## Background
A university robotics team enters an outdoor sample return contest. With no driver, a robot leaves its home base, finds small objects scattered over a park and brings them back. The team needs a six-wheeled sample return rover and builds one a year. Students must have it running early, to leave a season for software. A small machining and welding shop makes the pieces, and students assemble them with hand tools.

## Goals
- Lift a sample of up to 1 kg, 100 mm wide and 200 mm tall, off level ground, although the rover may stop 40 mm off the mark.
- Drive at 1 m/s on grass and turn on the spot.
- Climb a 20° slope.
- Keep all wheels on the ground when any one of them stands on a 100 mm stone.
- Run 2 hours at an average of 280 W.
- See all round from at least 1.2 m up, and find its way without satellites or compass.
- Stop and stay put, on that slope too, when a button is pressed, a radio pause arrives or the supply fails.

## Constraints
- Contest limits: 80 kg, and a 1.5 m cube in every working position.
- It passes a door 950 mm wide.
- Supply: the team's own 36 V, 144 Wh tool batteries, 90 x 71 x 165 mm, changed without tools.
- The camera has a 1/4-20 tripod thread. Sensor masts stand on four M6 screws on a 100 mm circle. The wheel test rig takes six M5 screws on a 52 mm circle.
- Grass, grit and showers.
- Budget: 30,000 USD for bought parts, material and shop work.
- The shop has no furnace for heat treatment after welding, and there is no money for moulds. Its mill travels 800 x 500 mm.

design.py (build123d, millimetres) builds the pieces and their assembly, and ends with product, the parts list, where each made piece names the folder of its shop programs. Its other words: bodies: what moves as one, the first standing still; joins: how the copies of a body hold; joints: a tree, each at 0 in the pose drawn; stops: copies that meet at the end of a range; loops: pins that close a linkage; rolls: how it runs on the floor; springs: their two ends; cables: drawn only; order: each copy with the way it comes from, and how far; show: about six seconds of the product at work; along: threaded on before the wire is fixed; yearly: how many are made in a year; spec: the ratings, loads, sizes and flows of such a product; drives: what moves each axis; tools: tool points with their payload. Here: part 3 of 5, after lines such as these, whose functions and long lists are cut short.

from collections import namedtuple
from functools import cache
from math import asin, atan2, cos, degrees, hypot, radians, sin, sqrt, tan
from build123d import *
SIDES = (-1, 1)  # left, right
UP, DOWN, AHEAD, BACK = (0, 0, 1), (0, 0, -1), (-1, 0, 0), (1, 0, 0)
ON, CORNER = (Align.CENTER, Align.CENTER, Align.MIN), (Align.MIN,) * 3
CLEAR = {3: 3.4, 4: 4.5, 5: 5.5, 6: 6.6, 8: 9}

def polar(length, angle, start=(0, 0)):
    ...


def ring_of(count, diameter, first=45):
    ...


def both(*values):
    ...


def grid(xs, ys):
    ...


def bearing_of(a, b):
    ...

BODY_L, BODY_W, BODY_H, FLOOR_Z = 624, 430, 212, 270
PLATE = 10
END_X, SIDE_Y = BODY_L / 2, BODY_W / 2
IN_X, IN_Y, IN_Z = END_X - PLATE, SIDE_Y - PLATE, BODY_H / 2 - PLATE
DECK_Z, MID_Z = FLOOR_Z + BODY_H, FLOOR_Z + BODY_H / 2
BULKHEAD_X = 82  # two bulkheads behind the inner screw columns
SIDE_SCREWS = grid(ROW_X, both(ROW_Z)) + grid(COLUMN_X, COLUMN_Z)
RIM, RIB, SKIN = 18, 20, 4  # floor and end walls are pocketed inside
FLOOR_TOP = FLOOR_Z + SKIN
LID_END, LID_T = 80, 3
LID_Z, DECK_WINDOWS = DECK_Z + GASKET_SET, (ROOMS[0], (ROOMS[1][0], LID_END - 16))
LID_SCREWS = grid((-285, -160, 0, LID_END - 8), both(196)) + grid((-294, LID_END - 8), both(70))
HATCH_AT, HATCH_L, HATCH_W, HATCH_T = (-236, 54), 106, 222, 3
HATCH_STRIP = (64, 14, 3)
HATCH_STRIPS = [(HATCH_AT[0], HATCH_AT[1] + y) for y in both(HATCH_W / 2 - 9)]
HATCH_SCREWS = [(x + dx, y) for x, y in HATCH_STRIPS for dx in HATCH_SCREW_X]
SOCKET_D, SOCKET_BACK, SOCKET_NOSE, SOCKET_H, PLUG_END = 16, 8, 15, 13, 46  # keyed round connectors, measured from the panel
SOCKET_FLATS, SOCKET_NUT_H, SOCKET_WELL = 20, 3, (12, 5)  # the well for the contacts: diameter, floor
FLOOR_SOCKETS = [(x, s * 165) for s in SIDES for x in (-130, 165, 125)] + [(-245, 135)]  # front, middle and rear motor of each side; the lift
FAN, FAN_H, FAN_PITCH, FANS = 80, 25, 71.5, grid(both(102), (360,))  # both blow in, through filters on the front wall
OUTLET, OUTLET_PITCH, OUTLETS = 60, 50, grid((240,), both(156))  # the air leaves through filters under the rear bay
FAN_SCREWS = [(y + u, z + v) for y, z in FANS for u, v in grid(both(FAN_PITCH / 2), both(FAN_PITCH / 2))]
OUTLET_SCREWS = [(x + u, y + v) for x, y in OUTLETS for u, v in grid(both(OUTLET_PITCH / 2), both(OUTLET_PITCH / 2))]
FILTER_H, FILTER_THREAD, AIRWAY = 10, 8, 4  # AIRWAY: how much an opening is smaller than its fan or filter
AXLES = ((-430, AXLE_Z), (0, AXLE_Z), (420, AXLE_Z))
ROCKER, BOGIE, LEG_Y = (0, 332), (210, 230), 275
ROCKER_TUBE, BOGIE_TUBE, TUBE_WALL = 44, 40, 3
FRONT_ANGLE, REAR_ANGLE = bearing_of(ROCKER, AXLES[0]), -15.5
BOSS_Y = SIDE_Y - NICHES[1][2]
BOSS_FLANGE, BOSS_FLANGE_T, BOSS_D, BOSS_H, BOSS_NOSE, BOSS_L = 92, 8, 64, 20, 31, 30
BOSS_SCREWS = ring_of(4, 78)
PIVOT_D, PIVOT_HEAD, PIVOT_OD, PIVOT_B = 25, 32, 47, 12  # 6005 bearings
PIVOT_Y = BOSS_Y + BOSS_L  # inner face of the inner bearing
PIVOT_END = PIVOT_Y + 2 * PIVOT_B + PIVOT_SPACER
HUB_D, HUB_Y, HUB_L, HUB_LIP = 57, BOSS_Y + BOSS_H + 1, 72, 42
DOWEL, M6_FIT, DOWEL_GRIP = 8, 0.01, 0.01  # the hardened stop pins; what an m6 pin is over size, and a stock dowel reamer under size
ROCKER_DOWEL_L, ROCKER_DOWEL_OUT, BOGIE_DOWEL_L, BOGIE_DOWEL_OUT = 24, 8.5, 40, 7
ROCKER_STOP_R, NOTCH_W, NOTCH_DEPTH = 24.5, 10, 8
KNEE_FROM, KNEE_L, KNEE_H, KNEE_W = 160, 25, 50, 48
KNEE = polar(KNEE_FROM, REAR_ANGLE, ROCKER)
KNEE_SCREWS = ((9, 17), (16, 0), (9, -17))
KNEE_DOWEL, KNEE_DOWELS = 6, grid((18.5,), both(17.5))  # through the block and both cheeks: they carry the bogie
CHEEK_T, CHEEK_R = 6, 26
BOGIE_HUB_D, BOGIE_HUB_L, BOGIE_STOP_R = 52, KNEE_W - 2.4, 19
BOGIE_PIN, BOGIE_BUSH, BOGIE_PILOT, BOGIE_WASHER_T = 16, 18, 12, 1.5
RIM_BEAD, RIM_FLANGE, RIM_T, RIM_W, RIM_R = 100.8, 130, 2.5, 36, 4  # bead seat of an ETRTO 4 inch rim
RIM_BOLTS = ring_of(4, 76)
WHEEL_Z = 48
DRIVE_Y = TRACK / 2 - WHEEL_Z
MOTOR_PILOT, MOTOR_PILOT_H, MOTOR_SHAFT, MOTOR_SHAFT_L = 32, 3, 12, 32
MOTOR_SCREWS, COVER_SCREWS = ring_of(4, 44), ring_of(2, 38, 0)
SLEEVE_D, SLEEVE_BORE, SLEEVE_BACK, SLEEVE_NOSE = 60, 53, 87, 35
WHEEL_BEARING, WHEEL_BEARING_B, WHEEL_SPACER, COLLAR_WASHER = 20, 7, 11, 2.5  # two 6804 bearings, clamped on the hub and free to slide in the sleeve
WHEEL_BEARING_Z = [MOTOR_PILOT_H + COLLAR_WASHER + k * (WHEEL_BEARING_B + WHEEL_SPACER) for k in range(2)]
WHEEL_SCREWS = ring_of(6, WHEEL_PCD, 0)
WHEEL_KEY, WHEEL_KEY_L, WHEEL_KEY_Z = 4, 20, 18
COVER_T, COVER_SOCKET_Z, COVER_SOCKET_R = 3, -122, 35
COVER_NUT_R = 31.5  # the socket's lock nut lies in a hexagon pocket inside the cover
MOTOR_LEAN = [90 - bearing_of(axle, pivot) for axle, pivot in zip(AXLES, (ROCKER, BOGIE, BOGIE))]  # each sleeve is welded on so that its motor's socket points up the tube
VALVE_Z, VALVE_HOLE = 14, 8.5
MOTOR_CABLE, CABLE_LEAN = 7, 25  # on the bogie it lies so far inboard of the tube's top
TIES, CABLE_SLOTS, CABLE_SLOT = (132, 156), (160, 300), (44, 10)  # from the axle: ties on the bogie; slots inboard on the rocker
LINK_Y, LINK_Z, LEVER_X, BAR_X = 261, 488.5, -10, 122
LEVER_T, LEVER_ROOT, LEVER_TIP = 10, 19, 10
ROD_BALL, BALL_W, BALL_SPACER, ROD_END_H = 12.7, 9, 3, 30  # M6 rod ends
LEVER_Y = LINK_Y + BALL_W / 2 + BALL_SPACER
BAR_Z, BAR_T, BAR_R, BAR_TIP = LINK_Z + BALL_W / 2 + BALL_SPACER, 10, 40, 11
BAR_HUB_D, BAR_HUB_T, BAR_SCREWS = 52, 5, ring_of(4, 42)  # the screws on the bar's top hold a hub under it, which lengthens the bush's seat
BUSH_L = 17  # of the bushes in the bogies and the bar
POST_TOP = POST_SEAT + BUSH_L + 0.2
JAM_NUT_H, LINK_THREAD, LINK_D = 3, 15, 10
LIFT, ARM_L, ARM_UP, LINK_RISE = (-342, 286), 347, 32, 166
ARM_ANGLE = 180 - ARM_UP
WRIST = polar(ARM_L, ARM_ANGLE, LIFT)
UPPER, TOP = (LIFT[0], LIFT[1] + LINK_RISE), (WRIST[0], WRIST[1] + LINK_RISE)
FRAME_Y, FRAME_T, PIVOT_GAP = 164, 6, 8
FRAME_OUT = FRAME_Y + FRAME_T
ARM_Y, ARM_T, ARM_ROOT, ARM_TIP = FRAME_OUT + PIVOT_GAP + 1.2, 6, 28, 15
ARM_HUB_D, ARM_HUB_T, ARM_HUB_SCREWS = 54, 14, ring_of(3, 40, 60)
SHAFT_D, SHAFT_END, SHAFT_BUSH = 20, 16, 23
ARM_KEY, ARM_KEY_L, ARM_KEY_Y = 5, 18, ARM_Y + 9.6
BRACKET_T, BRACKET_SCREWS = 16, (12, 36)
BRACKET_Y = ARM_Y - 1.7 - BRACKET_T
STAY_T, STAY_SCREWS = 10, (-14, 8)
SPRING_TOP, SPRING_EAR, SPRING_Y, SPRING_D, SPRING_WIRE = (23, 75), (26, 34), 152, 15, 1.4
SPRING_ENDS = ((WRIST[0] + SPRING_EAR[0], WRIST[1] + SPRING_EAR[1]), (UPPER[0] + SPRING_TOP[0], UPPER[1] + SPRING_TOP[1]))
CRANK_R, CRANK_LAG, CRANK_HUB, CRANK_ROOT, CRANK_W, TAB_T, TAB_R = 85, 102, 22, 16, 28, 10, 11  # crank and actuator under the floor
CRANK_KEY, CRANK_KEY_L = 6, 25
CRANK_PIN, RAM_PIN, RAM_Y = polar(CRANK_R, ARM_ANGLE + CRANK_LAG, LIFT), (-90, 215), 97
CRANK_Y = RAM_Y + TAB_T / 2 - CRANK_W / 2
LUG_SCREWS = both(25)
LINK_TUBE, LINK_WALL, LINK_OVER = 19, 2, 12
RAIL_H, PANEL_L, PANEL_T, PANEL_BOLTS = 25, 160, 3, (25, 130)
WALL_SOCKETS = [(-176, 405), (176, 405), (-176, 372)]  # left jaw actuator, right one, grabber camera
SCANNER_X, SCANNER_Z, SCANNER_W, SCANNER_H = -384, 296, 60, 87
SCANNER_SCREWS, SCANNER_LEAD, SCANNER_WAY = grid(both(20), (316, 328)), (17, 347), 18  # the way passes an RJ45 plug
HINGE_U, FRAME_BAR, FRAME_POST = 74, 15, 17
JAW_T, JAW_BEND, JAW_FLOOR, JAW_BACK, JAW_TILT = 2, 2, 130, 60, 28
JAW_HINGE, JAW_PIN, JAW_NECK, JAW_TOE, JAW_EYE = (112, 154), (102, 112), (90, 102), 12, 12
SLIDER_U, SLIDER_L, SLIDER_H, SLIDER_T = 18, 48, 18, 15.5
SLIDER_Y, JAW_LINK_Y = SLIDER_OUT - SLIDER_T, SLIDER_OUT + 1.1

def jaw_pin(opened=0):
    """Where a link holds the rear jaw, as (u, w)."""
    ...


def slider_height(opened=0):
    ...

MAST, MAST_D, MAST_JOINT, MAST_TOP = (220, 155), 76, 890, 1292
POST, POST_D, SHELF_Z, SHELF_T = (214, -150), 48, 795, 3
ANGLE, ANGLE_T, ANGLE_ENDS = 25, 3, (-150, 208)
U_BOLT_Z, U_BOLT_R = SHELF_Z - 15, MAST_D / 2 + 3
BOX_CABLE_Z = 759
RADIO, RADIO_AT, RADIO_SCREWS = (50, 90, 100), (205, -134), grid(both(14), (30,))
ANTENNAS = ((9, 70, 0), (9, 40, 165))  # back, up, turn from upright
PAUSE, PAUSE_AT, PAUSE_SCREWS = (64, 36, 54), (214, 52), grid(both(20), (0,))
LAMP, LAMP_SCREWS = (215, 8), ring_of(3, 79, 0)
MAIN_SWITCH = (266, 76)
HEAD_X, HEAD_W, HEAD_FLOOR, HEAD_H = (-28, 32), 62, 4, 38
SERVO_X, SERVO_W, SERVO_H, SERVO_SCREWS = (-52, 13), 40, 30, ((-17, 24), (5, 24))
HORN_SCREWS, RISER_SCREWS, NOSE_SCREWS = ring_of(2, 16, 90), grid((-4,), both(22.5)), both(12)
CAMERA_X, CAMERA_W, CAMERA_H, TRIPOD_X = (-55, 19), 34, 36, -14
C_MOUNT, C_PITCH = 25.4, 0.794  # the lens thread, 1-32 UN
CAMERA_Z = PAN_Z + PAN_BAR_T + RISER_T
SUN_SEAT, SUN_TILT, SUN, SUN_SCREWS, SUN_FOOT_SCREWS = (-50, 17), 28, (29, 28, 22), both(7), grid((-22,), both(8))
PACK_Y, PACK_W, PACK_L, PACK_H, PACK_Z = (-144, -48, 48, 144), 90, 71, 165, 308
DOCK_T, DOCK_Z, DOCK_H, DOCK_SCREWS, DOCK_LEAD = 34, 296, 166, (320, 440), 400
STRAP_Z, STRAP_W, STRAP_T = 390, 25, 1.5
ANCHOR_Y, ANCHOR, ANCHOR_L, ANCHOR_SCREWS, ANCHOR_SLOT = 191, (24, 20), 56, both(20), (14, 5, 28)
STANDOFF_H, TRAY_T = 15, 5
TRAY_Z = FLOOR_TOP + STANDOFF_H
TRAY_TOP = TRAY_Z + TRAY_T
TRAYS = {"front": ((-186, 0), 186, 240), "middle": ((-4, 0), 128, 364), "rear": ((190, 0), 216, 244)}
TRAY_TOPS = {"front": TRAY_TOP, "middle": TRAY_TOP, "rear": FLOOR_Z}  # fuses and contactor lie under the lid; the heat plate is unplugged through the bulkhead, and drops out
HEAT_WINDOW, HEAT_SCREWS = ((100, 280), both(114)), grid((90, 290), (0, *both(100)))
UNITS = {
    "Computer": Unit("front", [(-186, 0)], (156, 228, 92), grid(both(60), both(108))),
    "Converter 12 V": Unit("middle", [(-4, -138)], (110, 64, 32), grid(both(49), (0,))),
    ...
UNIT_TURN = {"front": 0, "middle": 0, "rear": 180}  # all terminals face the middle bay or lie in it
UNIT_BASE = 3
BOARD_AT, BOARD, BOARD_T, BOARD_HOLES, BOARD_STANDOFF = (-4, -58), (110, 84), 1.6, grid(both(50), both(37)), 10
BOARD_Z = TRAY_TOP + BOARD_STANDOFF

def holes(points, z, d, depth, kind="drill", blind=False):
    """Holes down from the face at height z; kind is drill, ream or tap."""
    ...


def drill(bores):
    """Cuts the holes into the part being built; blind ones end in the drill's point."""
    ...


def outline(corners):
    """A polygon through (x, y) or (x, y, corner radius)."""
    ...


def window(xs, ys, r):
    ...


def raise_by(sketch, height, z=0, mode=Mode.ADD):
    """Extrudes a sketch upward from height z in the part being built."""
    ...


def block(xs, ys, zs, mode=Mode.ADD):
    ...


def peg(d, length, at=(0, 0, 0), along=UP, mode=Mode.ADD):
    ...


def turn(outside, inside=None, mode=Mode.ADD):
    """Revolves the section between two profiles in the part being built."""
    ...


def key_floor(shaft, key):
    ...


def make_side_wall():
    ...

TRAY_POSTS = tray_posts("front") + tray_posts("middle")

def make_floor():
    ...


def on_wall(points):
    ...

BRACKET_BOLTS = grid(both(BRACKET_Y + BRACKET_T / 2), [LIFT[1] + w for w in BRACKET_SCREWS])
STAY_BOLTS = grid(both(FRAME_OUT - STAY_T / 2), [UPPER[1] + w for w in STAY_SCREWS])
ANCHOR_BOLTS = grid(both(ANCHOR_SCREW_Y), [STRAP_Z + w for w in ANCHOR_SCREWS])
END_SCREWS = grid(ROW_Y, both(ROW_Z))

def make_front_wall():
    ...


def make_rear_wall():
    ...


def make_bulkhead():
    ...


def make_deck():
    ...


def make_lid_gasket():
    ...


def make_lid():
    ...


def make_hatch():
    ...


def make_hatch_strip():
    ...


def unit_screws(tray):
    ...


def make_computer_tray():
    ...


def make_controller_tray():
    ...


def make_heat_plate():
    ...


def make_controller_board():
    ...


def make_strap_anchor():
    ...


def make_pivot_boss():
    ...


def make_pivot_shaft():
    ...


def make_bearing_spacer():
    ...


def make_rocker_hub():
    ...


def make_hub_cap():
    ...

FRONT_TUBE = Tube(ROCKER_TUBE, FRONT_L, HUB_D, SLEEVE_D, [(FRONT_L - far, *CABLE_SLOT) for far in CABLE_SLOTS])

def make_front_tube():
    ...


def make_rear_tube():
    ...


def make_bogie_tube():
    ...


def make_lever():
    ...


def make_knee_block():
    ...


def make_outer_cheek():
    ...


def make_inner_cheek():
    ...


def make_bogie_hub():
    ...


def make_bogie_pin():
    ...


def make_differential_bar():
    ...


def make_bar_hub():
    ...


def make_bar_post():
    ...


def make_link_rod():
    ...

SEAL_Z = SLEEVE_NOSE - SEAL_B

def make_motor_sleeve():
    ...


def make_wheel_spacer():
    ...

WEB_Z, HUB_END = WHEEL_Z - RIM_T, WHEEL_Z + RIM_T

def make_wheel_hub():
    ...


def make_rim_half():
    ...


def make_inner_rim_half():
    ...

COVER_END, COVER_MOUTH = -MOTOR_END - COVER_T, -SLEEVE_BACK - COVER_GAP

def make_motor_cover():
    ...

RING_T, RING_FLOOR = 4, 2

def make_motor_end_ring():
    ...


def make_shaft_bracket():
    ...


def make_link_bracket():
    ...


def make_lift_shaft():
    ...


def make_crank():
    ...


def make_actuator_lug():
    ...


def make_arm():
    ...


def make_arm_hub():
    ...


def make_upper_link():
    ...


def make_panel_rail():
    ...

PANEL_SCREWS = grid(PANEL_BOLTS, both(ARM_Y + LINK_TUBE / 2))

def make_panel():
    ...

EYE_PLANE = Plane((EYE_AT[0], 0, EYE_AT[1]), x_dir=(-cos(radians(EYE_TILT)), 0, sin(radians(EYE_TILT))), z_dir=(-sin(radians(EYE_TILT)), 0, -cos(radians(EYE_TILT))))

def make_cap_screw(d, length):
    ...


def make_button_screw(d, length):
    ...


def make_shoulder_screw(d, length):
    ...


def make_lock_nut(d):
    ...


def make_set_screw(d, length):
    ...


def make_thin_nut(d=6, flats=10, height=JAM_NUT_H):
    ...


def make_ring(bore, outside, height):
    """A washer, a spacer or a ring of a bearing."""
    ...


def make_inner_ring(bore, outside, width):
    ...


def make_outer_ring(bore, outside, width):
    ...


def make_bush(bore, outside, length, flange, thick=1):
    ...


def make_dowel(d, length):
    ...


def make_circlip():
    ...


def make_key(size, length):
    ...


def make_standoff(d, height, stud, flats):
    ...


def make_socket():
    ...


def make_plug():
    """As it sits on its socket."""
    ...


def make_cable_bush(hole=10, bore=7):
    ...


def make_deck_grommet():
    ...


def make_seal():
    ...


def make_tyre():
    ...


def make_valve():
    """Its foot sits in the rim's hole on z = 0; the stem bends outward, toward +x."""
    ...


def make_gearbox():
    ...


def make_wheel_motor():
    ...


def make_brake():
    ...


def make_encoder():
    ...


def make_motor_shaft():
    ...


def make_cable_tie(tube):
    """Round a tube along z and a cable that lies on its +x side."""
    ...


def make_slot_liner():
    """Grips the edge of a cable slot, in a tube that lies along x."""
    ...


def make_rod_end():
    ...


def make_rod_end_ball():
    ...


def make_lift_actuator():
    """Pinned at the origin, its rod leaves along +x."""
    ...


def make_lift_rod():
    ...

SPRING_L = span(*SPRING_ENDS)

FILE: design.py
def make_spring():
    loop = (SPRING_D - SPRING_WIRE) / 2
    inset = loop - SPRING_WIRE / 2 - 3
    with BuildPart() as spring:
        peg(SPRING_D, SPRING_L - 2 * (inset + loop) + 1, (0, 0, inset + loop - 0.5))
        peg(SPRING_D - 2 * SPRING_WIRE, SPRING_L - 2 * (inset + loop) - 3, (0, 0, inset + loop + 1.5), mode=Mode.SUBTRACT)
        for z in (inset, SPRING_L - inset):
            with Locations((0, 0, z)):
                Torus(loop, SPRING_WIRE / 2, rotation=(90, 0, 0))
    return spring.part


def make_scanner():
    with BuildPart() as scanner:
        raise_by(window(both(SCANNER_W / 2), both(SCANNER_W / 2), 4), 54)
        for y, z in SCANNER_SCREWS:
            peg(4, 11, (SCANNER_W / 2, y, z - SCANNER_Z), AHEAD, Mode.SUBTRACT)
    return scanner.part


def make_scanner_window():
    with BuildPart() as dome:
        turn([(26, 54), (24, 76), (28, 78), (28, SCANNER_H - 3), (25, SCANNER_H)])
    return dome.part


def make_u_bolt():
    with BuildPart() as bolt:
        with BuildSketch(Plane.YZ):
            with Locations((-U_BOLT_R, 0)):
                Circle(3)
        revolve(axis=Axis.Z, revolution_arc=180)
        for y in both(U_BOLT_R):
            peg(6, MAST_D / 2 + 13, (0, y, 0), AHEAD)
    return bolt.part


def make_lamp_base():
    with BuildPart() as base:
        turn([(45, 0), (45, 4), (34, 6), (34, 30)])
        drill(holes(LAMP_SCREWS, 8, CLEAR[4], 8) + holes(LAMP_SCREWS, 8, 8.5, 4))
    return base.part


def make_lamp_lens():
    ribs = [(r - z / 60, z) for k in range(6) for r, z in ((30, 50 + 7 * k), (30.8, 53.5 + 7 * k))]
    with BuildPart() as lens:
        turn([(34, 30), (34, 44), (30, 46), *ribs, (28, 96), (24, 100)], [(26, 30), (24, 97), (0, 97), (0, 100)])
    return lens.part


def make_stop_button():
    with BuildPart() as body:
        peg(29.5, 11)
        fillet(body.edges().group_by(Axis.Z)[-1], 1.2)
        peg(22, 13, along=DOWN)
        peg(18.34, 6, (0, 0, 5), mode=Mode.SUBTRACT)
    return body.part


def make_stop_nut():
    with BuildPart() as nut:
        peg(29, 6, (0, 0, -8))
        for x, y in ring_of(12, 29, 0):
            peg(2.9, 6, (x, y, -8), mode=Mode.SUBTRACT)
        peg(22, 6, (0, 0, -8), mode=Mode.SUBTRACT)
    return nut.part


STOP_TERMINAL_Z = -39


def make_stop_contacts():
    with BuildPart() as contacts:
        raise_by(window(both(14.75), both(14.75), 2), 6, -19)
        for x in both(5):
            block((x - 4.85, x + 4.85), both(19), (-47, -19))
        for x, s in grid(both(5), SIDES):
            with Locations((x, 19 * s, STOP_TERMINAL_Z)):
                Box(4.5, 12, 4.5, mode=Mode.SUBTRACT)
            peg(6.5, 3, (x, 14 * s, -47), mode=Mode.SUBTRACT)
            peg(5.5, 2.4, (x, 14 * s, -46))
    return contacts.part


def make_stop_head():
    with BuildPart() as head:
        turn([(9.02, 10.2), (9.02, 20), (20, 20, 1.5), (20, 39, 9.5)])
    return head.part


def make_toggle_switch():
    with BuildPart() as switch:
        block(both(6.5), both(4), (-13, -3))
        block(both(5), both(0.4), (-18, -13))
        turn([(3, -3), (3, 5), (1.35, 5), (1.6, 14)])
    return switch.part


MAIN_STUDS, MAIN_STUD_Z = both(11), -PLATE - 46
MAIN_NECK, MAIN_KEY_TOP = 12, 30


def make_main_switch():
    """Its neck goes up through the deck, whose top is z = 0."""
    with BuildPart() as switch:
        turn([(20, -PLATE - 34), (22, -PLATE - 32), (22, -PLATE), (11, -PLATE), (11, MAIN_NECK)])
        drill(holes([(0, 0)], MAIN_NECK, 4, 9))
        for y in MAIN_STUDS:
            peg(8, 12, (0, y, MAIN_STUD_Z))
    return switch.part


def make_main_switch_key():
    with BuildPart() as key:
        turn([(8, MAIN_NECK), (8, MAIN_NECK + 6), (6, MAIN_NECK + 8)])
        raise_by(window(both(4), both(17), 3), 12, MAIN_KEY_TOP - 12)
        drill(holes([(0, 0)], MAIN_KEY_TOP, CLEAR[4], MAIN_KEY_TOP - MAIN_NECK))
    return key.part


def make_radio():
    length, width, height = RADIO
    with BuildPart() as radio:
        raise_by(window(both(length / 2), both(width / 2), 5), height)
        fillet(radio.edges().group_by(Axis.Z)[-1], 3)
        for x in (-15, 0):
            peg(13, 9, (x, -width / 2, 11), (0, -1, 0))
        for x, z, _ in ANTENNAS:
            peg(6.35, 7, (x, -width / 2, z), (0, -1, 0))  # SMA jack
        for x, y in RADIO_SCREWS:
            peg(4, 9, (x, y, 0), mode=Mode.SUBTRACT)
    return radio.part


def make_antenna_plug():
    """Screws on along -z, and turns up along +y."""
    with BuildPart() as plug:
        peg(9, 16)
        peg(7, 20, (0, 0, 11.5), (0, 1, 0))
        peg(6.35, 7.5, mode=Mode.SUBTRACT)
    return plug.part


def make_antenna():
    with BuildPart() as blade:
        extrude(Plane.YZ * outline([(20, 2, 4), (86, 2, 10), (86, 24, 10), (20, 24, 4)]), amount=1, both=True)
    return blade.part


def make_pause_receiver():
    length, width, height = PAUSE
    with BuildPart() as receiver:
        raise_by(window(both(length / 2), both(width / 2), 4), height)
        fillet(receiver.edges().group_by(Axis.Z)[-1], 3)
        for x, y in PAUSE_SCREWS:
            peg(4, 9, (x, y, 0), mode=Mode.SUBTRACT)
        peg(12, 2, (0, 0, 0), mode=Mode.SUBTRACT)  # cable entry
    return receiver.part


SERVO_TOP = HEAD_FLOOR + SERVO_H


def make_servo():
    with BuildPart() as servo:
        raise_by(window(SERVO_X, both(SERVO_W / 2), 4), SERVO_H, HEAD_FLOOR)
        peg(8.1, 8, (0, 0, SERVO_TOP), DOWN, Mode.SUBTRACT)
        for (x, z), s in grid(SERVO_SCREWS, SIDES):
            peg(3, 7, (x, s * SERVO_W / 2, z), (0, -s, 0), Mode.SUBTRACT)
    return servo.part


def make_servo_horn():
    with BuildPart() as horn:
        turn([(4, SERVO_TOP - 7.8), (4, SERVO_TOP + 0.2), (11, SERVO_TOP + 0.2), (11, HEAD_H)])
        drill(holes(HORN_SCREWS, HEAD_H, 3, 4))
    return horn.part


def make_camera():
    with BuildPart() as camera:
        block(CAMERA_X, both(CAMERA_W / 2), (0, CAMERA_H))
        fillet(camera.edges().filter_by(Axis.X), 3)
        for z, s in grid((10, 18, 26), SIDES):
            block((CAMERA_X[0] + 8, CAMERA_X[1] - 6), (s * CAMERA_W / 2 - 1, s * CAMERA_W / 2 + 1), (z - 1, z + 1), Mode.SUBTRACT)
        peg(6.35, 8, (TRIPOD_X, 0, 0), mode=Mode.SUBTRACT)  # 1/4-20 UNC
        peg(C_MOUNT, 5, (CAMERA_X[0], 0, CAMERA_H / 2), BACK, Mode.SUBTRACT)
        drill(holes(SUN_FOOT_SCREWS, CAMERA_H, 3, 6))
    return camera.part


def make_lens():
    with BuildPart() as lens:
        turn([(C_MOUNT / 2, -4), (C_MOUNT / 2, 0), (14, 0), (14, 12), (12, 12), (12, 14), (13.5, 14), (13.5, 23)])
        peg(21, 3, (0, 0, 20), mode=Mode.SUBTRACT)
    return lens.part


def make_sun_sensor():
    with BuildPart() as sensor:
        raise_by(window(both(SUN[0] / 2), both(SUN[1] / 2), 3), SUN[2])
        peg(14, 3, (0, 0, SUN[2]))
        for y in SUN_SCREWS:
            peg(3, 7, (0, y, 0), mode=Mode.SUBTRACT)
    return sensor.part


DOCK_SLOT = 36  # the T-slot that a pack slides down


def make_dock():
    """x out from the wall, z up from the dock's foot."""
    half, ledge = PACK_W / 2, PACK_Z - DOCK_Z
    with BuildPart() as dock:
        extrude(Plane.XZ * outline([(0, 0), (DOCK_T, 0, 6), (DOCK_T, DOCK_H - 16, 8), (DOCK_T - 14, DOCK_H, 6), (0, DOCK_H)]), amount=half, both=True)
        fillet(dock.faces().filter_by(Axis.Y).edges().filter_by(lambda e: e.center().X > 1), 4)
        block((DOCK_T - 10, DOCK_T), both(DOCK_SLOT / 2), (ledge + 20, DOCK_H), Mode.SUBTRACT)
        block((DOCK_T - 10, DOCK_T - 5), both(DOCK_SLOT / 2 + 6), (ledge + 20, DOCK_H), Mode.SUBTRACT)
        for z, s in grid((18, 26, 34, 42, 112, 120, 128, 136), SIDES):
            block((9, DOCK_T - 9), (s * half - 2, s * half + 2), (z, z + 3), Mode.SUBTRACT)
        for y in both(29, 36):
            block((8, DOCK_T), (y - 1.5, y + 1.5), (DOCK_H - 8, DOCK_H), Mode.SUBTRACT)
        for z in DOCK_SCREWS:
            peg(4, 10, (0, 0, z - DOCK_Z), BACK, Mode.SUBTRACT)
    return dock.part


def pack_solid(inset):
    length, height, i = PACK_L, PACK_H, inset
    side = [(i, i, 4), (length - i, i, 10 - i), (length - i, height - 28 - i / 2, 10 - i), (length - 28 - i / 2, height - i, 10 - i), (16 + i / 2, height - i, 8 - i), (i, height - 20 - i / 2, 6)]
    with BuildPart() as pack:
        extrude(Plane.XZ * outline(side), amount=PACK_W / 2 - i, both=True)
        chamfer(pack.faces().filter_by(Axis.Y).edges(), 3 - i / 2)
    return pack.part


def make_battery():
    """The shell of a pack, with the T-foot that holds it on its dock."""
    with BuildPart() as pack:
        add(pack_solid(1.5))
        block((-9.8, 3), both(DOCK_SLOT / 2 - 0.3), (20, 130))
        block((-9.8, -5.2), both(DOCK_SLOT / 2 + 5.7), (20, 130))
    return pack.part


def make_battery_frame():
    """The rubber frame round the shell's edges."""
    length, height = PACK_L, PACK_H
    flanks = ([(5, 9, 3), (24, 9, 3), (24, 52, 6), (5, 58, 3)], [(30, 9, 3), (length - 9, 9, 5), (length - 9, height - 33, 5), (length - 24, height - 18, 5), (length - 30, height - 40, 4), (5, height - 58, 3), (5, 66, 3), (30, 60, 6)],
              [(8, height - 44, 2), (length - 38, height - 34, 2), (length - 34, height - 16, 2), (16, height - 18, 2)])
    with BuildPart() as frame:
        add(pack_solid(0))
        add(pack_solid(1.5), mode=Mode.SUBTRACT)
        for flank in flanks:
            extrude(Plane.XZ * outline(flank), amount=PACK_W, both=True, mode=Mode.SUBTRACT)
        for start, zs in ((25, (10, 52)), (25, (62, height - 46)), (16, (height - 32, height + 1))):
            block((start, length + 1), both(PACK_W / 2 - 14), zs, Mode.SUBTRACT)
        block((-1, 3), both(DOCK_SLOT / 2 + 6), (16, 134), Mode.SUBTRACT)
    return frame.part


def make_strap():
    """Lies round the packs; each end passes through its anchor's slot and is folded back."""
    t, slot = STRAP_T, ANCHOR_SLOT[0] + ANCHOR_SLOT[1] / 2
    back, side, fold = DOCK_T + PACK_L, PACK_Y[-1] + PACK_W / 2, ANCHOR_Y + ANGLE_T
    inner = [(back, side - 3), (back - 3, side), (slot - t, side), (slot - t, fold + t), (slot + 40, fold + t)]
    outer = [(slot + 40, fold), (slot, fold), (slot, side + t), (back - 2.4, side + t), (back + t, side - 2.4)]
    half = inner + outer
    with BuildPart() as strap:
        raise_by(outline(half + [(x, -y) for x, y in half[::-1]]), STRAP_W, -STRAP_W / 2)
    return strap.part


def make_fan():
    """It blows toward -z, past the struts of its hub."""
    hub = 34
    with BuildPart() as fan:
        raise_by(window(both(FAN / 2), both(FAN / 2), 4), FAN_H)
        drill(holes([(0, 0)], FAN_H, FAN - 3, FAN_H) + holes(grid(both(FAN_PITCH / 2), both(FAN_PITCH / 2)), FAN_H, 4.3, FAN_H))
        peg(hub, FAN_H - 3)
        with PolarLocations((FAN + hub) / 4 - 1, 3):
            Box((FAN - hub) / 2 + 1, 3, 3, align=ON)
        with Locations((0, 0, 13)):
            with PolarLocations((FAN + hub) / 4 - 2.5, 7):
                Box((FAN - hub) / 2 - 1, 18, 1.2, rotation=(45, 0, 0))
    return fan.part


def make_filter(size, pitch):
    with BuildPart() as guard:
        raise_by(window(both(size / 2 + 2), both(size / 2 + 2), 5), FILTER_H)
        chamfer(guard.edges().group_by(Axis.Z)[-1], 1.5)
        peg(size - AIRWAY, FILTER_H, mode=Mode.SUBTRACT)
        with Locations((0, 0, FILTER_H - 3.5)):
            with GridLocations(0, 7, 1, (size - 8) // 7):
                Box(size, 7, 1.2, rotation=(-45, 0, 0))
        for x, y in grid(both(pitch / 2), both(pitch / 2)):
            peg(4, FILTER_THREAD, (x, y, 0), mode=Mode.SUBTRACT)
    return guard.part


def make_unit(name):
    """A boxed or finned module on its base, with a row of terminals at the +x end of its top."""
    length, width, height = UNITS[name].size
    x, y = (length / 2, width / 2 - 12) if name == "Computer" else (length / 2 - 10, width / 2)
    with BuildPart() as unit:
        raise_by(window(both(length / 2), both(width / 2), 3), UNIT_BASE)
        block(both(x), both(y), (0, height))
        if name == "Contactor":
            for u, v in grid(both(x - 5.5), both(11)):
                peg(8, 6, (u, v, height))
        else:
            block((x - 10, x - 1), both(min(y - 3, 42)), (height, height + 6))
            for k in range(1, int(y // 3)):
                block((-x, x - 13), (6 * k - y - 1.5, 6 * k - y + 1.5), (0.7 * height, height), Mode.SUBTRACT)
        drill(holes(UNITS[name].holes, UNIT_BASE, CLEAR[4], UNIT_BASE))
    return unit.part


# ======== Places


def on_axis(s, at, y, way=1, lean=0):
    """A round piece on side s, on the cross axis through (x, z): its +z points outboard (way 1) or inboard, its +y up."""
    z_dir, y_dir = Vector(0, s * way, 0), Vector(sin(radians(lean)), 0, cos(radians(lean)))
    return Plane((at[0], s * y, at[1]), x_dir=y_dir.cross(z_dir), z_dir=z_dir).location


def heading(angle):
    return cos(radians(angle)), 0, sin(radians(angle))


def side_on(at, y, angle=0, toward=-1):
    return Plane((at[0], y, at[1]), x_dir=heading(angle), z_dir=(0, toward, 0)).location


def flat(s, at, y, thick, angle=0):
    """A plate that stands on side s with its inner face at y."""
    return side_on(at, s * y + thick * (s > 0), angle)


def facing(at, way):
    return Plane(at, z_dir=way).location


def in_seat(shaft, key, z):
    return Plane((key_floor(shaft, key), 0, z), x_dir=UP, z_dir=BACK).location


def each(place, points, z=0):
    return [place * Pos(x, y, z) for x, y in points]


def unit_places(name):
    tray = UNITS[name].tray
    return [place * Rot(0, 0, UNIT_TURN[tray]) for place in each(HERE, UNITS[name].places, TRAY_TOPS[tray])]


def turned(point, angle, origin):
    return polar(hypot(*point), bearing_of((0, 0), point) + angle, origin)


HERE, FLIP = Location(), Rot(180, 0, 0)
WHEELS = grid(SIDES, range(3))  # side, axle
DRIVES = [on_axis(s, AXLES[k], DRIVE_Y) for s, k in WHEELS]
MOTORS = [on_axis(s, AXLES[k], DRIVE_Y, lean=MOTOR_LEAN[k]) for s, k in WHEELS]
ON_MOTORS = [motor * facing((0, COVER_SOCKET_R, COVER_SOCKET_Z), (0, 1, 0)) for motor in MOTORS]

ON_FLOOR = [place * FLIP for place in each(HERE, FLOOR_SOCKETS, FLOOR_Z)]
ON_WALL = [facing((-END_X, y, z), AHEAD) for y, z in WALL_SOCKETS]
ON_EYE = Pos(WRIST[0], 0, WRIST[1]) * EYE_PLANE.location
HINGES = [(WRIST[0] + e * HINGE_U, WRIST[1]) for e in SIDES]  # front, rear
JAW_PINS = [(WRIST[0] + e * jaw_pin()[0], WRIST[1] + jaw_pin()[1]) for e in SIDES]
SLIDER_AT = (WRIST[0], WRIST[1] + slider_height())
SLIDER_PINS = [(WRIST[0] + e * SLIDER_U, SLIDER_AT[1]) for e in SIDES]
JAW_LINKS = grid(SIDES, range(2))  # side, jaw
RAM_ANGLE = bearing_of(RAM_PIN, CRANK_PIN)
SHELF_TOP = SHELF_Z + SHELF_T
CABLE_BUSHES = [*[("Rear wall", (END_X - SKIN, y, DOCK_LEAD), AHEAD) for y in PACK_Y], ("Deck", (*LAMP, DECK_Z - PLATE), DOWN),
                ("Post", (POST[0], POST[1] + POST_D / 2, BOX_CABLE_Z), (0, 1, 0)), ("Shelf", (*PAUSE_AT, SHELF_Z), DOWN)]


def leg_point(s, k, far, off=0):
    """On the tube that carries axle k, so far from it, and off toward its cable: inboard on the rocker, on top on the bogie."""
    angle = bearing_of(AXLES[k], BOGIE if k else ROCKER)
    x, z = polar(far, angle, AXLES[k])
    if k == 0:
        return Vector(x, s * (LEG_Y - off), z)
    up, inboard = polar(off, CABLE_LEAN)
    x, z = polar(up, angle + (90 if k == 1 else -90), (x, z))
    return Vector(x, s * (LEG_Y - inboard), z)


if __name__ == "__main__":
    side_walls = [on_axis(s, (0, MID_Z), IN_Y) for s in SIDES]
    end_walls = [Plane((e * END_X, 0, MID_Z), x_dir=(0, -e, 0), z_dir=(-e, 0, 0)).location for e in SIDES]
    bosses = [on_axis(s, ROCKER, BOSS_Y) for s in SIDES]
    pivot_bearings = [on_axis(s, ROCKER, y) for s in SIDES for y in (PIVOT_Y, PIVOT_END - PIVOT_B)]
    bogie_hubs = [on_axis(s, BOGIE, LEG_Y - BOGIE_HUB_L / 2) for s in SIDES]
    knee_screws = [turned(p, REAR_ANGLE, KNEE) for p in KNEE_SCREWS]
    cheek_in, cheek_out = LEG_Y - KNEE_W / 2 - CHEEK_T, LEG_Y + KNEE_W / 2 + CHEEK_T
    rod_ends = [Plane((x, s * LINK_Y, LINK_Z), x_dir=x_dir, z_dir=z_dir).location for s in SIDES for x, x_dir, z_dir in ((LEVER_X, UP, AHEAD), (BAR_X, (0, 1, 0), BACK))]
    lever_tip = (LEVER_X, LINK_Z)
    lift_shaft, crank = side_on(LIFT, 0, ARM_ANGLE), side_on(LIFT, RAM_Y + TAB_T / 2, ARM_ANGLE)
    ram_pins = [side_on(at, RAM_Y + 10) for at in (RAM_PIN, CRANK_PIN)]
    arm_out = ARM_Y + ARM_T + ARM_HUB_T
    upper_links = [flat(s, TOP, ARM_Y, LINK_TUBE, -ARM_UP) for s in SIDES]
    panel = Plane((TOP[0], 0, TOP[1]), x_dir=heading(-ARM_UP), z_dir=heading(90 - ARM_UP)).location * Pos(0, 0, LINK_TUBE / 2 + RAIL_H)
    jaws = [Plane((x, 0, z), x_dir=heading(90 - e * (90 - JAW_TILT)), z_dir=heading(90 + e * JAW_TILT)).location * Pos(-JAW_HINGE[0], 0, -JAW_HINGE[1]) for e, (x, z) in zip(SIDES, HINGES)]
    spring_angle = bearing_of(*SPRING_ENDS)
    head = Pos(*MAST, MAST_TOP)
    on_camera = head * Pos(0, 0, CAMERA_Z + CAMERA_H)
    antennas = [Pos(*RADIO_AT, SHELF_TOP) * on_axis(-1, (x, z), RADIO[1] / 2, lean=lean) for x, z, lean in ANTENNAS]
    ties = [Plane(leg_point(s, k, far), x_dir=leg_point(s, k, far, 1) - leg_point(s, k, far), z_dir=leg_point(s, k, 1) - leg_point(s, k, 0)).location for s, k in WHEELS if k for far in TIES]
    socket, plug_body, bogie_bush, small_bush = make_socket(), make_plug(), make_bush(BOGIE_PIN, BOGIE_BUSH, BUSH_L, 24), make_bush(8, 10, 7.5, 15)
    wheel_bearings = [d * Pos(0, 0, z) for d in DRIVES for z in WHEEL_BEARING_Z]
    sliders = [on_axis(s, SLIDER_AT, SLIDER_Y) for s in SIDES]

    def copies_of(piece, places):
        return [place * piece for place in places]

    assembly = Compound(children=[
        Pos(0, 0, FLOOR_Z) * make_floor(),  # Floor-1
        end_walls[0] * make_front_wall(),  # Front wall-1
        end_walls[1] * make_rear_wall(),  # Rear wall-1
        *copies_of(make_side_wall(), side_walls),  # Side wall
        *copies_of(make_bulkhead(), [Plane.YZ.offset(x - PLATE / 2).location * Pos(0, MID_Z) for x in both(BULKHEAD_X)]),  # Bulkhead
        Pos(0, 0, DECK_Z - PLATE) * make_deck(),  # Deck-1
        *copies_of(make_button_screw(4, 20), [p for wall in side_walls for p in each(wall, SIDE_SCREWS, PLATE)]),  # Side screw
        *copies_of(make_button_screw(4, 20), [p * FLIP for wall in end_walls for p in each(wall, END_SCREWS)]),  # End screw
        Pos(0, 0, DECK_Z) * make_lid_gasket(),  # Lid gasket-1
        Pos(0, 0, LID_Z) * make_lid(),  # Lid-1
        *copies_of(make_button_screw(4, 12), each(HERE, LID_SCREWS, LID_Z + LID_T)),  # Lid screw
        Pos(*HATCH_AT, LID_Z + LID_T) * make_hatch(),  # Hatch-1
        *copies_of(make_hatch_strip(), each(HERE, HATCH_STRIPS, LID_Z + LID_T + HATCH_T)),  # Hatch strip
        *copies_of(make_button_screw(3, 10), each(HERE, HATCH_SCREWS, LID_Z + LID_T + HATCH_T + HATCH_STRIP[2])),  # Hatch screw
        *copies_of(socket, ON_FLOOR),  # Floor socket
        *copies_of(plug_body, ON_FLOOR),  # Floor plug
        *copies_of(make_thin_nut(SOCKET_D, SOCKET_FLATS, SOCKET_NUT_H), each(HERE, FLOOR_SOCKETS, FLOOR_TOP)),  # Socket nut
        *copies_of(socket, ON_WALL),  # Wall socket
        *copies_of(plug_body, ON_WALL),  # Wall plug
        *copies_of(make_cable_bush(), [facing(at, way) for _, at, way in CABLE_BUSHES]),  # Cable bush
        facing((SKIN - END_X, *SCANNER_LEAD), BACK) * make_cable_bush(SCANNER_WAY, 5),  # Scanner bush-1
        *copies_of(make_deck_grommet(), each(HERE, (MAST, POST), DECK_Z)),  # Deck grommet
        *copies_of(make_fan(), [p * FLIP for p in each(end_walls[0], on_wall(FANS), SKIN + FAN_H)]),  # Fan
        *copies_of(make_filter(FAN, FAN_PITCH), [p * Rot(0, 180, 0) for p in each(end_walls[0], on_wall(FANS))]),  # Inlet filter
        *copies_of(make_ring(4.3, 9, 0.8), each(end_walls[0], on_wall(FAN_SCREWS), SKIN + FAN_H)),  # Fan washer
        *copies_of(make_button_screw(4, 35), each(end_walls[0], on_wall(FAN_SCREWS), SKIN + FAN_H + 0.8)),  # Fan screw
        *copies_of(make_filter(OUTLET, OUTLET_PITCH), [p * FLIP * Rot(0, 0, 90) for p in each(HERE, OUTLETS, FLOOR_Z)]),  # Outlet filter
        *copies_of(make_button_screw(4, 10), each(HERE, OUTLET_SCREWS, FLOOR_TOP)),  # Outlet screw
        Pos(*MAIN_SWITCH, DECK_Z) * make_main_switch(),  # Main switch-1
        Pos(*MAIN_SWITCH, DECK_Z) * make_main_switch_key(),  # Main switch key-1
        Pos(*MAIN_SWITCH, DECK_Z + MAIN_KEY_TOP) * make_button_screw(4, 25),  # Main switch screw-1
        Pos(*MAIN_SWITCH, DECK_Z) * make_thin_nut(22, 27, 5),  # Main switch nut-1
        *copies_of(make_thin_nut(4, 7, STANDOFF_H), each(HERE, TRAY_POSTS, FLOOR_TOP)),  # Tray standoff
        *copies_of(make_button_screw(4, 10), [p * FLIP for p in each(HERE, TRAY_POSTS, FLOOR_Z)]),  # Standoff screw
        *copies_of(make_button_screw(4, 12), each(HERE, TRAY_POSTS, TRAY_TOP)),  # Tray screw
        *copies_of(make_button_screw(4, 12), [p * FLIP for p in each(HERE, HEAT_SCREWS, FLOOR_Z - TRAY_T)]),  # Heat plate screw
        Pos(*TRAYS["front"][0], TRAY_Z) * make_computer_tray(),  # Computer tray-1
        Pos(*TRAYS["middle"][0], TRAY_Z) * make_controller_tray(),  # Controller tray-1
        Pos(*TRAYS["rear"][0], FLOOR_Z - TRAY_T) * make_heat_plate(),  # Heat plate-1
        *copies_of(make_unit("Computer"), unit_places("Computer")),  # Computer
        *copies_of(make_unit("Converter 12 V"), unit_places("Converter 12 V")),  # Converter 12 V
        *copies_of(make_unit("Converter 5 V"), unit_places("Converter 5 V")),  # Converter 5 V
        *copies_of(make_unit("Inertial unit"), unit_places("Inertial unit")),  # Inertial unit
        *copies_of(make_unit("Wheel driver"), unit_places("Wheel driver")),  # Wheel driver
        *copies_of(make_unit("Actuator driver"), unit_places("Actuator driver")),  # Actuator driver
        *copies_of(make_unit("Contactor"), unit_places("Contactor")),  # Contactor
        *copies_of(make_unit("Battery combiner"), unit_places("Battery combiner")),  # Battery combiner
        *copies_of(make_unit("Braking clamp"), unit_places("Braking clamp")),  # Braking clamp
        *copies_of(make_unit("Fuse block"), unit_places("Fuse block")),  # Fuse block
        *copies_of(make_cap_screw(4, 8), [p for tray in TRAYS for p in each(HERE, unit_screws(tray), TRAY_TOPS[tray] + UNIT_BASE)]),  # Unit screw
        *copies_of(make_standoff(3, BOARD_STANDOFF, 6, 5.5), each(Pos(*BOARD_AT), BOARD_HOLES, TRAY_TOP)),  # Board standoff
        Pos(*BOARD_AT, BOARD_Z) * make_controller_board(),  # Controller board-1
        *copies_of(make_button_screw(3, 6), each(Pos(*BOARD_AT), BOARD_HOLES, BOARD_Z + BOARD_T)),  # Board screw

        *copies_of(make_dock(), each(HERE, grid((END_X,), PACK_Y), DOCK_Z)),  # Battery dock
        *copies_of(make_cap_screw(4, 12), [facing((END_X - SKIN, y, z), AHEAD) for y, z in grid(PACK_Y, DOCK_SCREWS)]),  # Dock screw
        *copies_of(make_battery(), each(HERE, grid((END_X + DOCK_T,), PACK_Y), PACK_Z)),  # Battery
        *copies_of(make_battery_frame(), each(HERE, grid((END_X + DOCK_T,), PACK_Y), PACK_Z)),  # Battery frame
        *copies_of(make_strap_anchor(), [Pos(END_X, s * ANCHOR_Y, STRAP_Z) * (FLIP if s < 0 else HERE) for s in SIDES]),  # Strap anchor
        *copies_of(make_button_screw(4, 12), [facing((END_X + ANGLE_T, y, z), BACK) for y, z in ANCHOR_BOLTS]),  # Anchor screw
        Pos(END_X, 0, STRAP_Z) * make_strap(),  # Battery strap-1

        *copies_of(make_pivot_boss(), bosses),  # Pivot boss
        *copies_of(make_pivot_shaft(), bosses),  # Pivot shaft
        *copies_of(make_cap_screw(6, 16), [p for boss in bosses for p in each(boss, BOSS_SCREWS, BOSS_FLANGE_T)]),  # Boss screw
        *copies_of(make_dowel(DOWEL, ROCKER_DOWEL_L), [boss * Pos(0, -ROCKER_STOP_R, BOSS_H + ROCKER_DOWEL_OUT - ROCKER_DOWEL_L) for boss in bosses]),  # Rocker stop pin
        *copies_of(make_inner_ring(PIVOT_D, PIVOT_OD, PIVOT_B), pivot_bearings),  # Pivot bearing inner
        *copies_of(make_outer_ring(PIVOT_D, PIVOT_OD, PIVOT_B), pivot_bearings),  # Pivot bearing outer
        *copies_of(make_bearing_spacer(), [on_axis(s, ROCKER, PIVOT_Y + PIVOT_B) for s in SIDES]),  # Bearing spacer
        *copies_of(make_circlip(), [on_axis(s, ROCKER, PIVOT_END) for s in SIDES]),  # Circlip
        *copies_of(make_ring(8.4, 30, 1.5), [on_axis(s, ROCKER, PIVOT_END) for s in SIDES]),  # Pivot washer
        *copies_of(make_button_screw(8, 20), [on_axis(s, ROCKER, PIVOT_END + 1.5) for s in SIDES]),  # Pivot screw
        *copies_of(make_rocker_hub(), [on_axis(s, ROCKER, HUB_Y) for s in SIDES]),  # Rocker hub
        *copies_of(make_hub_cap(), [on_axis(s, ROCKER, HUB_Y + HUB_L) for s in SIDES]),  # Hub cap
        *copies_of(make_front_tube(), [side_on(ROCKER, s * LEG_Y, FRONT_ANGLE, -s) for s in SIDES]),  # Front tube
        *copies_of(make_slot_liner(), [side_on(ROCKER, s * LEG_Y, FRONT_ANGLE, -s) * Pos(x, 0, 0) for s in SIDES for x, _, _ in FRONT_TUBE.ways]),  # Slot liner
        *copies_of(make_rear_tube(), [side_on(ROCKER, s * LEG_Y, REAR_ANGLE, -s) for s in SIDES]),  # Rear tube
        *copies_of(make_lever(), [flat(s, ROCKER, LEVER_Y, LEVER_T, bearing_of(ROCKER, lever_tip)) for s in SIDES]),  # Lever
        *copies_of(make_knee_block(), [flat(s, KNEE, LEG_Y - KNEE_W / 2, KNEE_W, REAR_ANGLE) for s in SIDES]),  # Knee block
        *copies_of(make_inner_cheek(), [flat(s, KNEE, cheek_in, CHEEK_T, REAR_ANGLE) for s in SIDES]),  # Inner cheek
        *copies_of(make_outer_cheek(), [flat(s, KNEE, cheek_out - CHEEK_T, CHEEK_T, REAR_ANGLE) for s in SIDES]),  # Outer cheek
        *copies_of(make_button_screw(5, 16), [on_axis(s, at, y, way) for s in SIDES for y, way in ((cheek_in, -1), (cheek_out, 1)) for at in knee_screws]),  # Cheek screw
        *copies_of(make_dowel(KNEE_DOWEL, cheek_out - cheek_in), [on_axis(s, turned(p, REAR_ANGLE, KNEE), cheek_in) for s in SIDES for p in KNEE_DOWELS]),  # Cheek dowel
        *copies_of(make_bogie_hub(), bogie_hubs),  # Bogie hub
        *copies_of(make_bogie_tube(), [side_on(BOGIE, s * LEG_Y, bearing_of(BOGIE, axle), -s) for s in SIDES for axle in AXLES[1:]]),  # Bogie tube
        *copies_of(bogie_bush, [hub * end for hub in bogie_hubs for end in (FLIP, Pos(0, 0, BOGIE_HUB_L))]),  # Bogie bush
        *copies_of(make_dowel(DOWEL, BOGIE_DOWEL_L), [hub * Pos(0, BOGIE_STOP_R, -BOGIE_DOWEL_OUT) for hub in bogie_hubs]),  # Bogie stop pin
        *copies_of(make_bogie_pin(), [on_axis(s, BOGIE, cheek_in + CHEEK_T) for s in SIDES]),  # Bogie pin
        *copies_of(make_ring(16.5, 30, BOGIE_WASHER_T), [on_axis(s, BOGIE, cheek_out) for s in SIDES]),  # Bogie pin washer
        *copies_of(make_ring(10.5, 20, 2), [on_axis(s, BOGIE, cheek_in, -1) for s in SIDES]),  # Bogie nut washer
        *copies_of(make_lock_nut(10), [on_axis(s, BOGIE, cheek_in - 2, -1) for s in SIDES]),  # Bogie nut
        *copies_of(make_cable_tie(BOGIE_TUBE), ties),  # Cable tie

        *copies_of(make_motor_sleeve(), MOTORS),  # Motor sleeve
        *copies_of(make_gearbox(), MOTORS),  # Wheel gearbox
        *copies_of(make_wheel_motor(), MOTORS),  # Wheel motor
        *copies_of(make_brake(), MOTORS),  # Wheel brake
        *copies_of(make_encoder(), MOTORS),  # Wheel encoder
        *copies_of(make_motor_shaft(), DRIVES),  # Wheel motor shaft
        *copies_of(make_button_screw(5, 45), [p for m in MOTORS for p in each(m, MOTOR_SCREWS, SLEEVE_NOSE)]),  # Motor screw
        *copies_of(make_motor_cover(), MOTORS),  # Motor cover
        *copies_of(make_motor_end_ring(), [m * Pos(0, 0, COVER_END) * FLIP for m in MOTORS]),  # Motor end ring
        *copies_of(make_button_screw(3, 12), [p * FLIP for m in MOTORS for p in each(m, COVER_SCREWS, COVER_END - RING_FLOOR)]),  # Cover screw
        *copies_of(socket, ON_MOTORS),  # Motor socket
        *copies_of(make_thin_nut(SOCKET_D, SOCKET_FLATS, SOCKET_NUT_H), [p * Pos(0, 0, COVER_NUT_R - COVER_SOCKET_R - SOCKET_NUT_H) for p in ON_MOTORS]),  # Cover nut
        *copies_of(plug_body, ON_MOTORS),  # Motor plug
        *copies_of(make_ring(13, 24, COLLAR_WASHER), [d * Pos(0, 0, MOTOR_PILOT_H) for d in DRIVES]),  # Collar washer
        *copies_of(make_inner_ring(WHEEL_BEARING, MOTOR_PILOT, WHEEL_BEARING_B), wheel_bearings),  # Wheel bearing inner
        *copies_of(make_outer_ring(WHEEL_BEARING, MOTOR_PILOT, WHEEL_BEARING_B), wheel_bearings),  # Wheel bearing outer
        *copies_of(make_wheel_spacer(), [d * Pos(0, 0, WHEEL_BEARING_Z[0] + WHEEL_BEARING_B) for d in DRIVES]),  # Wheel spacer
        *copies_of(make_seal(), [d * Pos(0, 0, SEAL_Z) for d in DRIVES]),  # Wheel seal
        *copies_of(make_key(WHEEL_KEY, WHEEL_KEY_L), [d * in_seat(MOTOR_SHAFT, WHEEL_KEY, WHEEL_KEY_Z) for d in DRIVES]),  # Wheel key
        *copies_of(make_wheel_hub(), DRIVES),  # Wheel hub
        *copies_of(make_ring(5.3, 20, 1.5), [d * Pos(0, 0, HUB_END) for d in DRIVES]),  # Hub washer
        *copies_of(make_button_screw(5, 30), [d * Pos(0, 0, HUB_END + 1.5) for d in DRIVES]),  # Hub screw
        *copies_of(make_rim_half(), [d * Pos(0, 0, WHEEL_Z) for d in DRIVES]),  # Rim half
        *copies_of(make_inner_rim_half(), [d * Pos(0, 0, WHEEL_Z) * FLIP for d in DRIVES]),  # Inner rim half
        *copies_of(make_button_screw(6, 16), [p for d in DRIVES for p in each(d, RIM_BOLTS, HUB_END)]),  # Rim bolt
        *copies_of(make_lock_nut(6), [p * FLIP for d in DRIVES for p in each(d, RIM_BOLTS, WEB_Z)]),  # Rim nut
        *copies_of(make_tyre(), [d * Pos(0, 0, WHEEL_Z) for d in DRIVES]),  # Tyre
        *copies_of(make_valve(), [d * Plane((0, RIM_BEAD / 2 - 0.3, WHEEL_Z + VALVE_Z), x_dir=UP, z_dir=(0, -1, 0)).location for d in DRIVES]),  # Valve
        *copies_of(make_button_screw(5, 10), [p for d in DRIVES for p in each(d, WHEEL_SCREWS, HUB_END)]),  # Wheel screw

        Pos(BAR_X, 0, DECK_Z) * make_bar_post(),  # Bar post-1
        Plane((BAR_X, 0, BAR_Z + BAR_T), x_dir=(0, 1, 0), z_dir=DOWN).location * make_differential_bar(),  # Differential bar-1
        Pos(BAR_X, 0, BAR_Z - BAR_HUB_T) * make_bar_hub(),  # Bar hub-1
        *copies_of(make_button_screw(4, 16), each(Pos(BAR_X, 0), BAR_SCREWS, BAR_Z + BAR_T)),  # Bar hub screw
        Pos(BAR_X, 0, BAR_Z - BAR_HUB_T) * FLIP * bogie_bush,  # Bar bush-1
        Pos(BAR_X, 0, DECK_Z + POST_TOP) * make_ring(8.4, 24, 2),  # Bar washer-1
        Pos(BAR_X, 0, DECK_Z - PLATE - 4) * make_ring(8.4, 21, 4),  # Deck washer-1
        Pos(BAR_X, 0, DECK_Z + POST_TOP + 2) * make_button_screw(8, 55),  # Bar bolt-1
        Pos(BAR_X, 0, DECK_Z - PLATE - 4) * FLIP * make_lock_nut(8),  # Bar nut-1
        *copies_of(make_rod_end(), rod_ends),  # Rod end
        *copies_of(make_rod_end_ball(), rod_ends),  # Rod end ball
        *copies_of(make_thin_nut(), [p * Pos(0, 0, -ROD_END_H - JAM_NUT_H) for p in rod_ends]),  # Jam nut
        *copies_of(make_link_rod(), [facing(((LEVER_X + BAR_X) / 2, s * LINK_Y, LINK_Z), BACK) for s in SIDES]),  # Link rod
        *copies_of(make_ring(6.2, 9, BALL_SPACER), [p for s in SIDES for p in (on_axis(s, lever_tip, LEVER_Y, -1), Pos(BAR_X, s * LINK_Y, BAR_Z - BALL_SPACER))]),  # Ball spacer
        *copies_of(make_button_screw(6, 30), [on_axis(s, lever_tip, LEVER_Y + LEVER_T) for s in SIDES]),  # Lever bolt
        *copies_of(make_lock_nut(6), [on_axis(s, lever_tip, LINK_Y - BALL_W / 2, -1) for s in SIDES]),  # Lever nut
        *copies_of(make_cap_screw(6, 20), [Pos(BAR_X, s * LINK_Y, LINK_Z - BALL_W / 2) * FLIP for s in SIDES]),  # Bar end screw

        *copies_of(make_shaft_bracket(), [flat(s, LIFT, BRACKET_Y, BRACKET_T) for s in SIDES]),  # Shaft bracket
        *copies_of(make_link_bracket(), [flat(s, UPPER, FRAME_OUT - STAY_T, STAY_T) for s in SIDES]),  # Link bracket
        *copies_of(make_cap_screw(5, 20), [facing((-IN_X, y, z), BACK) for y, z in BRACKET_BOLTS + STAY_BOLTS]),  # Bracket screw
        *copies_of(make_bush(SHAFT_D, SHAFT_BUSH, 16.5, 30, 1.5), [on_axis(s, LIFT, BRACKET_Y + BRACKET_T) for s in SIDES]),  # Shaft bush
        lift_shaft * make_lift_shaft(),  # Lift shaft-1
        crank * make_crank(),  # Crank-1
        lift_shaft * in_seat(SHAFT_D, CRANK_KEY, -CRANK_Y) * make_key(CRANK_KEY, CRANK_KEY_L),  # Crank key-1
        crank * facing((key_floor(SHAFT_D, CRANK_KEY) + CRANK_KEY, 0, CRANK_W / 2), BACK) * Pos(0, 0, 10) * make_set_screw(6, 10),  # Crank set screw-1
        *copies_of(make_key(ARM_KEY, ARM_KEY_L), [lift_shaft * in_seat(SHAFT_END, ARM_KEY, -s * ARM_KEY_Y) for s in SIDES]),  # Arm key
        *copies_of(make_arm(), [flat(s, LIFT, ARM_Y, ARM_T, ARM_ANGLE) for s in SIDES]),  # Arm
        *copies_of(make_arm_hub(), [flat(s, LIFT, ARM_Y + ARM_T, ARM_HUB_T, ARM_ANGLE) for s in SIDES]),  # Arm hub
        *copies_of(make_button_screw(4, 20), [on_axis(s, turned(p, ARM_ANGLE, LIFT), arm_out) for s in SIDES for p in ARM_HUB_SCREWS]),  # Arm hub screw
        *copies_of(make_ring(6.4, 25, 1.5), [on_axis(s, LIFT, arm_out) for s in SIDES]),  # Shaft washer
        *copies_of(make_cap_screw(6, 12), [on_axis(s, LIFT, arm_out + 1.5) for s in SIDES]),  # Shaft screw
        side_on(RAM_PIN, RAM_Y + TAB_T / 2) * make_actuator_lug(),  # Actuator lug-1
        *copies_of(make_cap_screw(5, 16), [Pos(RAM_PIN[0] + x, RAM_Y, FLOOR_TOP) for x in LUG_SCREWS]),  # Lug screw
        side_on(RAM_PIN, RAM_Y, RAM_ANGLE) * make_lift_actuator(),  # Lift actuator-1
        side_on(CRANK_PIN, RAM_Y, RAM_ANGLE) * make_lift_rod(),  # Lift actuator rod-1
        *copies_of(make_shoulder_screw(6, 20), ram_pins),  # Actuator pin
        *copies_of(make_lock_nut(5), [p * FLIP for p in ram_pins]),  # Actuator nut
        *copies_of(small_bush, [on_axis(s, WRIST, ARM_Y, -1) for s in SIDES]),  # Arm bush
        *copies_of(make_shoulder_screw(8, 16), [on_axis(s, WRIST, FRAME_OUT) for s in SIDES]),  # Arm pin
        *copies_of(make_ring(8.1, 14, PIVOT_GAP), [on_axis(s, at, FRAME_OUT) for at in (WRIST, TOP, UPPER) for s in SIDES]),  # Pivot spacer
        *copies_of(make_upper_link(), upper_links),  # Upper link
        *copies_of(make_bush(8, 10, 5.5, 15), [on_axis(s, at, y, way) for s in SIDES for y, way in ((ARM_Y, -1), (ARM_Y + LINK_TUBE, 1)) for at in (TOP, UPPER)]),  # Link bush
        *copies_of(make_shoulder_screw(8, 30), [on_axis(s, at, FRAME_OUT) for at in (TOP, UPPER) for s in SIDES]),  # Link pin
        *copies_of(make_panel_rail(), [p * Pos(0, (LINK_TUBE + RAIL_H) / 2) for p in upper_links]),  # Panel rail
        panel * make_panel(),  # Panel-1
        *copies_of(make_ring(4.3, 12, 1), each(panel, PANEL_SCREWS, PANEL_T) + each(panel, PANEL_SCREWS, -RAIL_H - LINK_TUBE - 1)),  # Panel washer
        *copies_of(make_cap_screw(4, 55), each(panel, PANEL_SCREWS, PANEL_T + 1)),  # Panel bolt
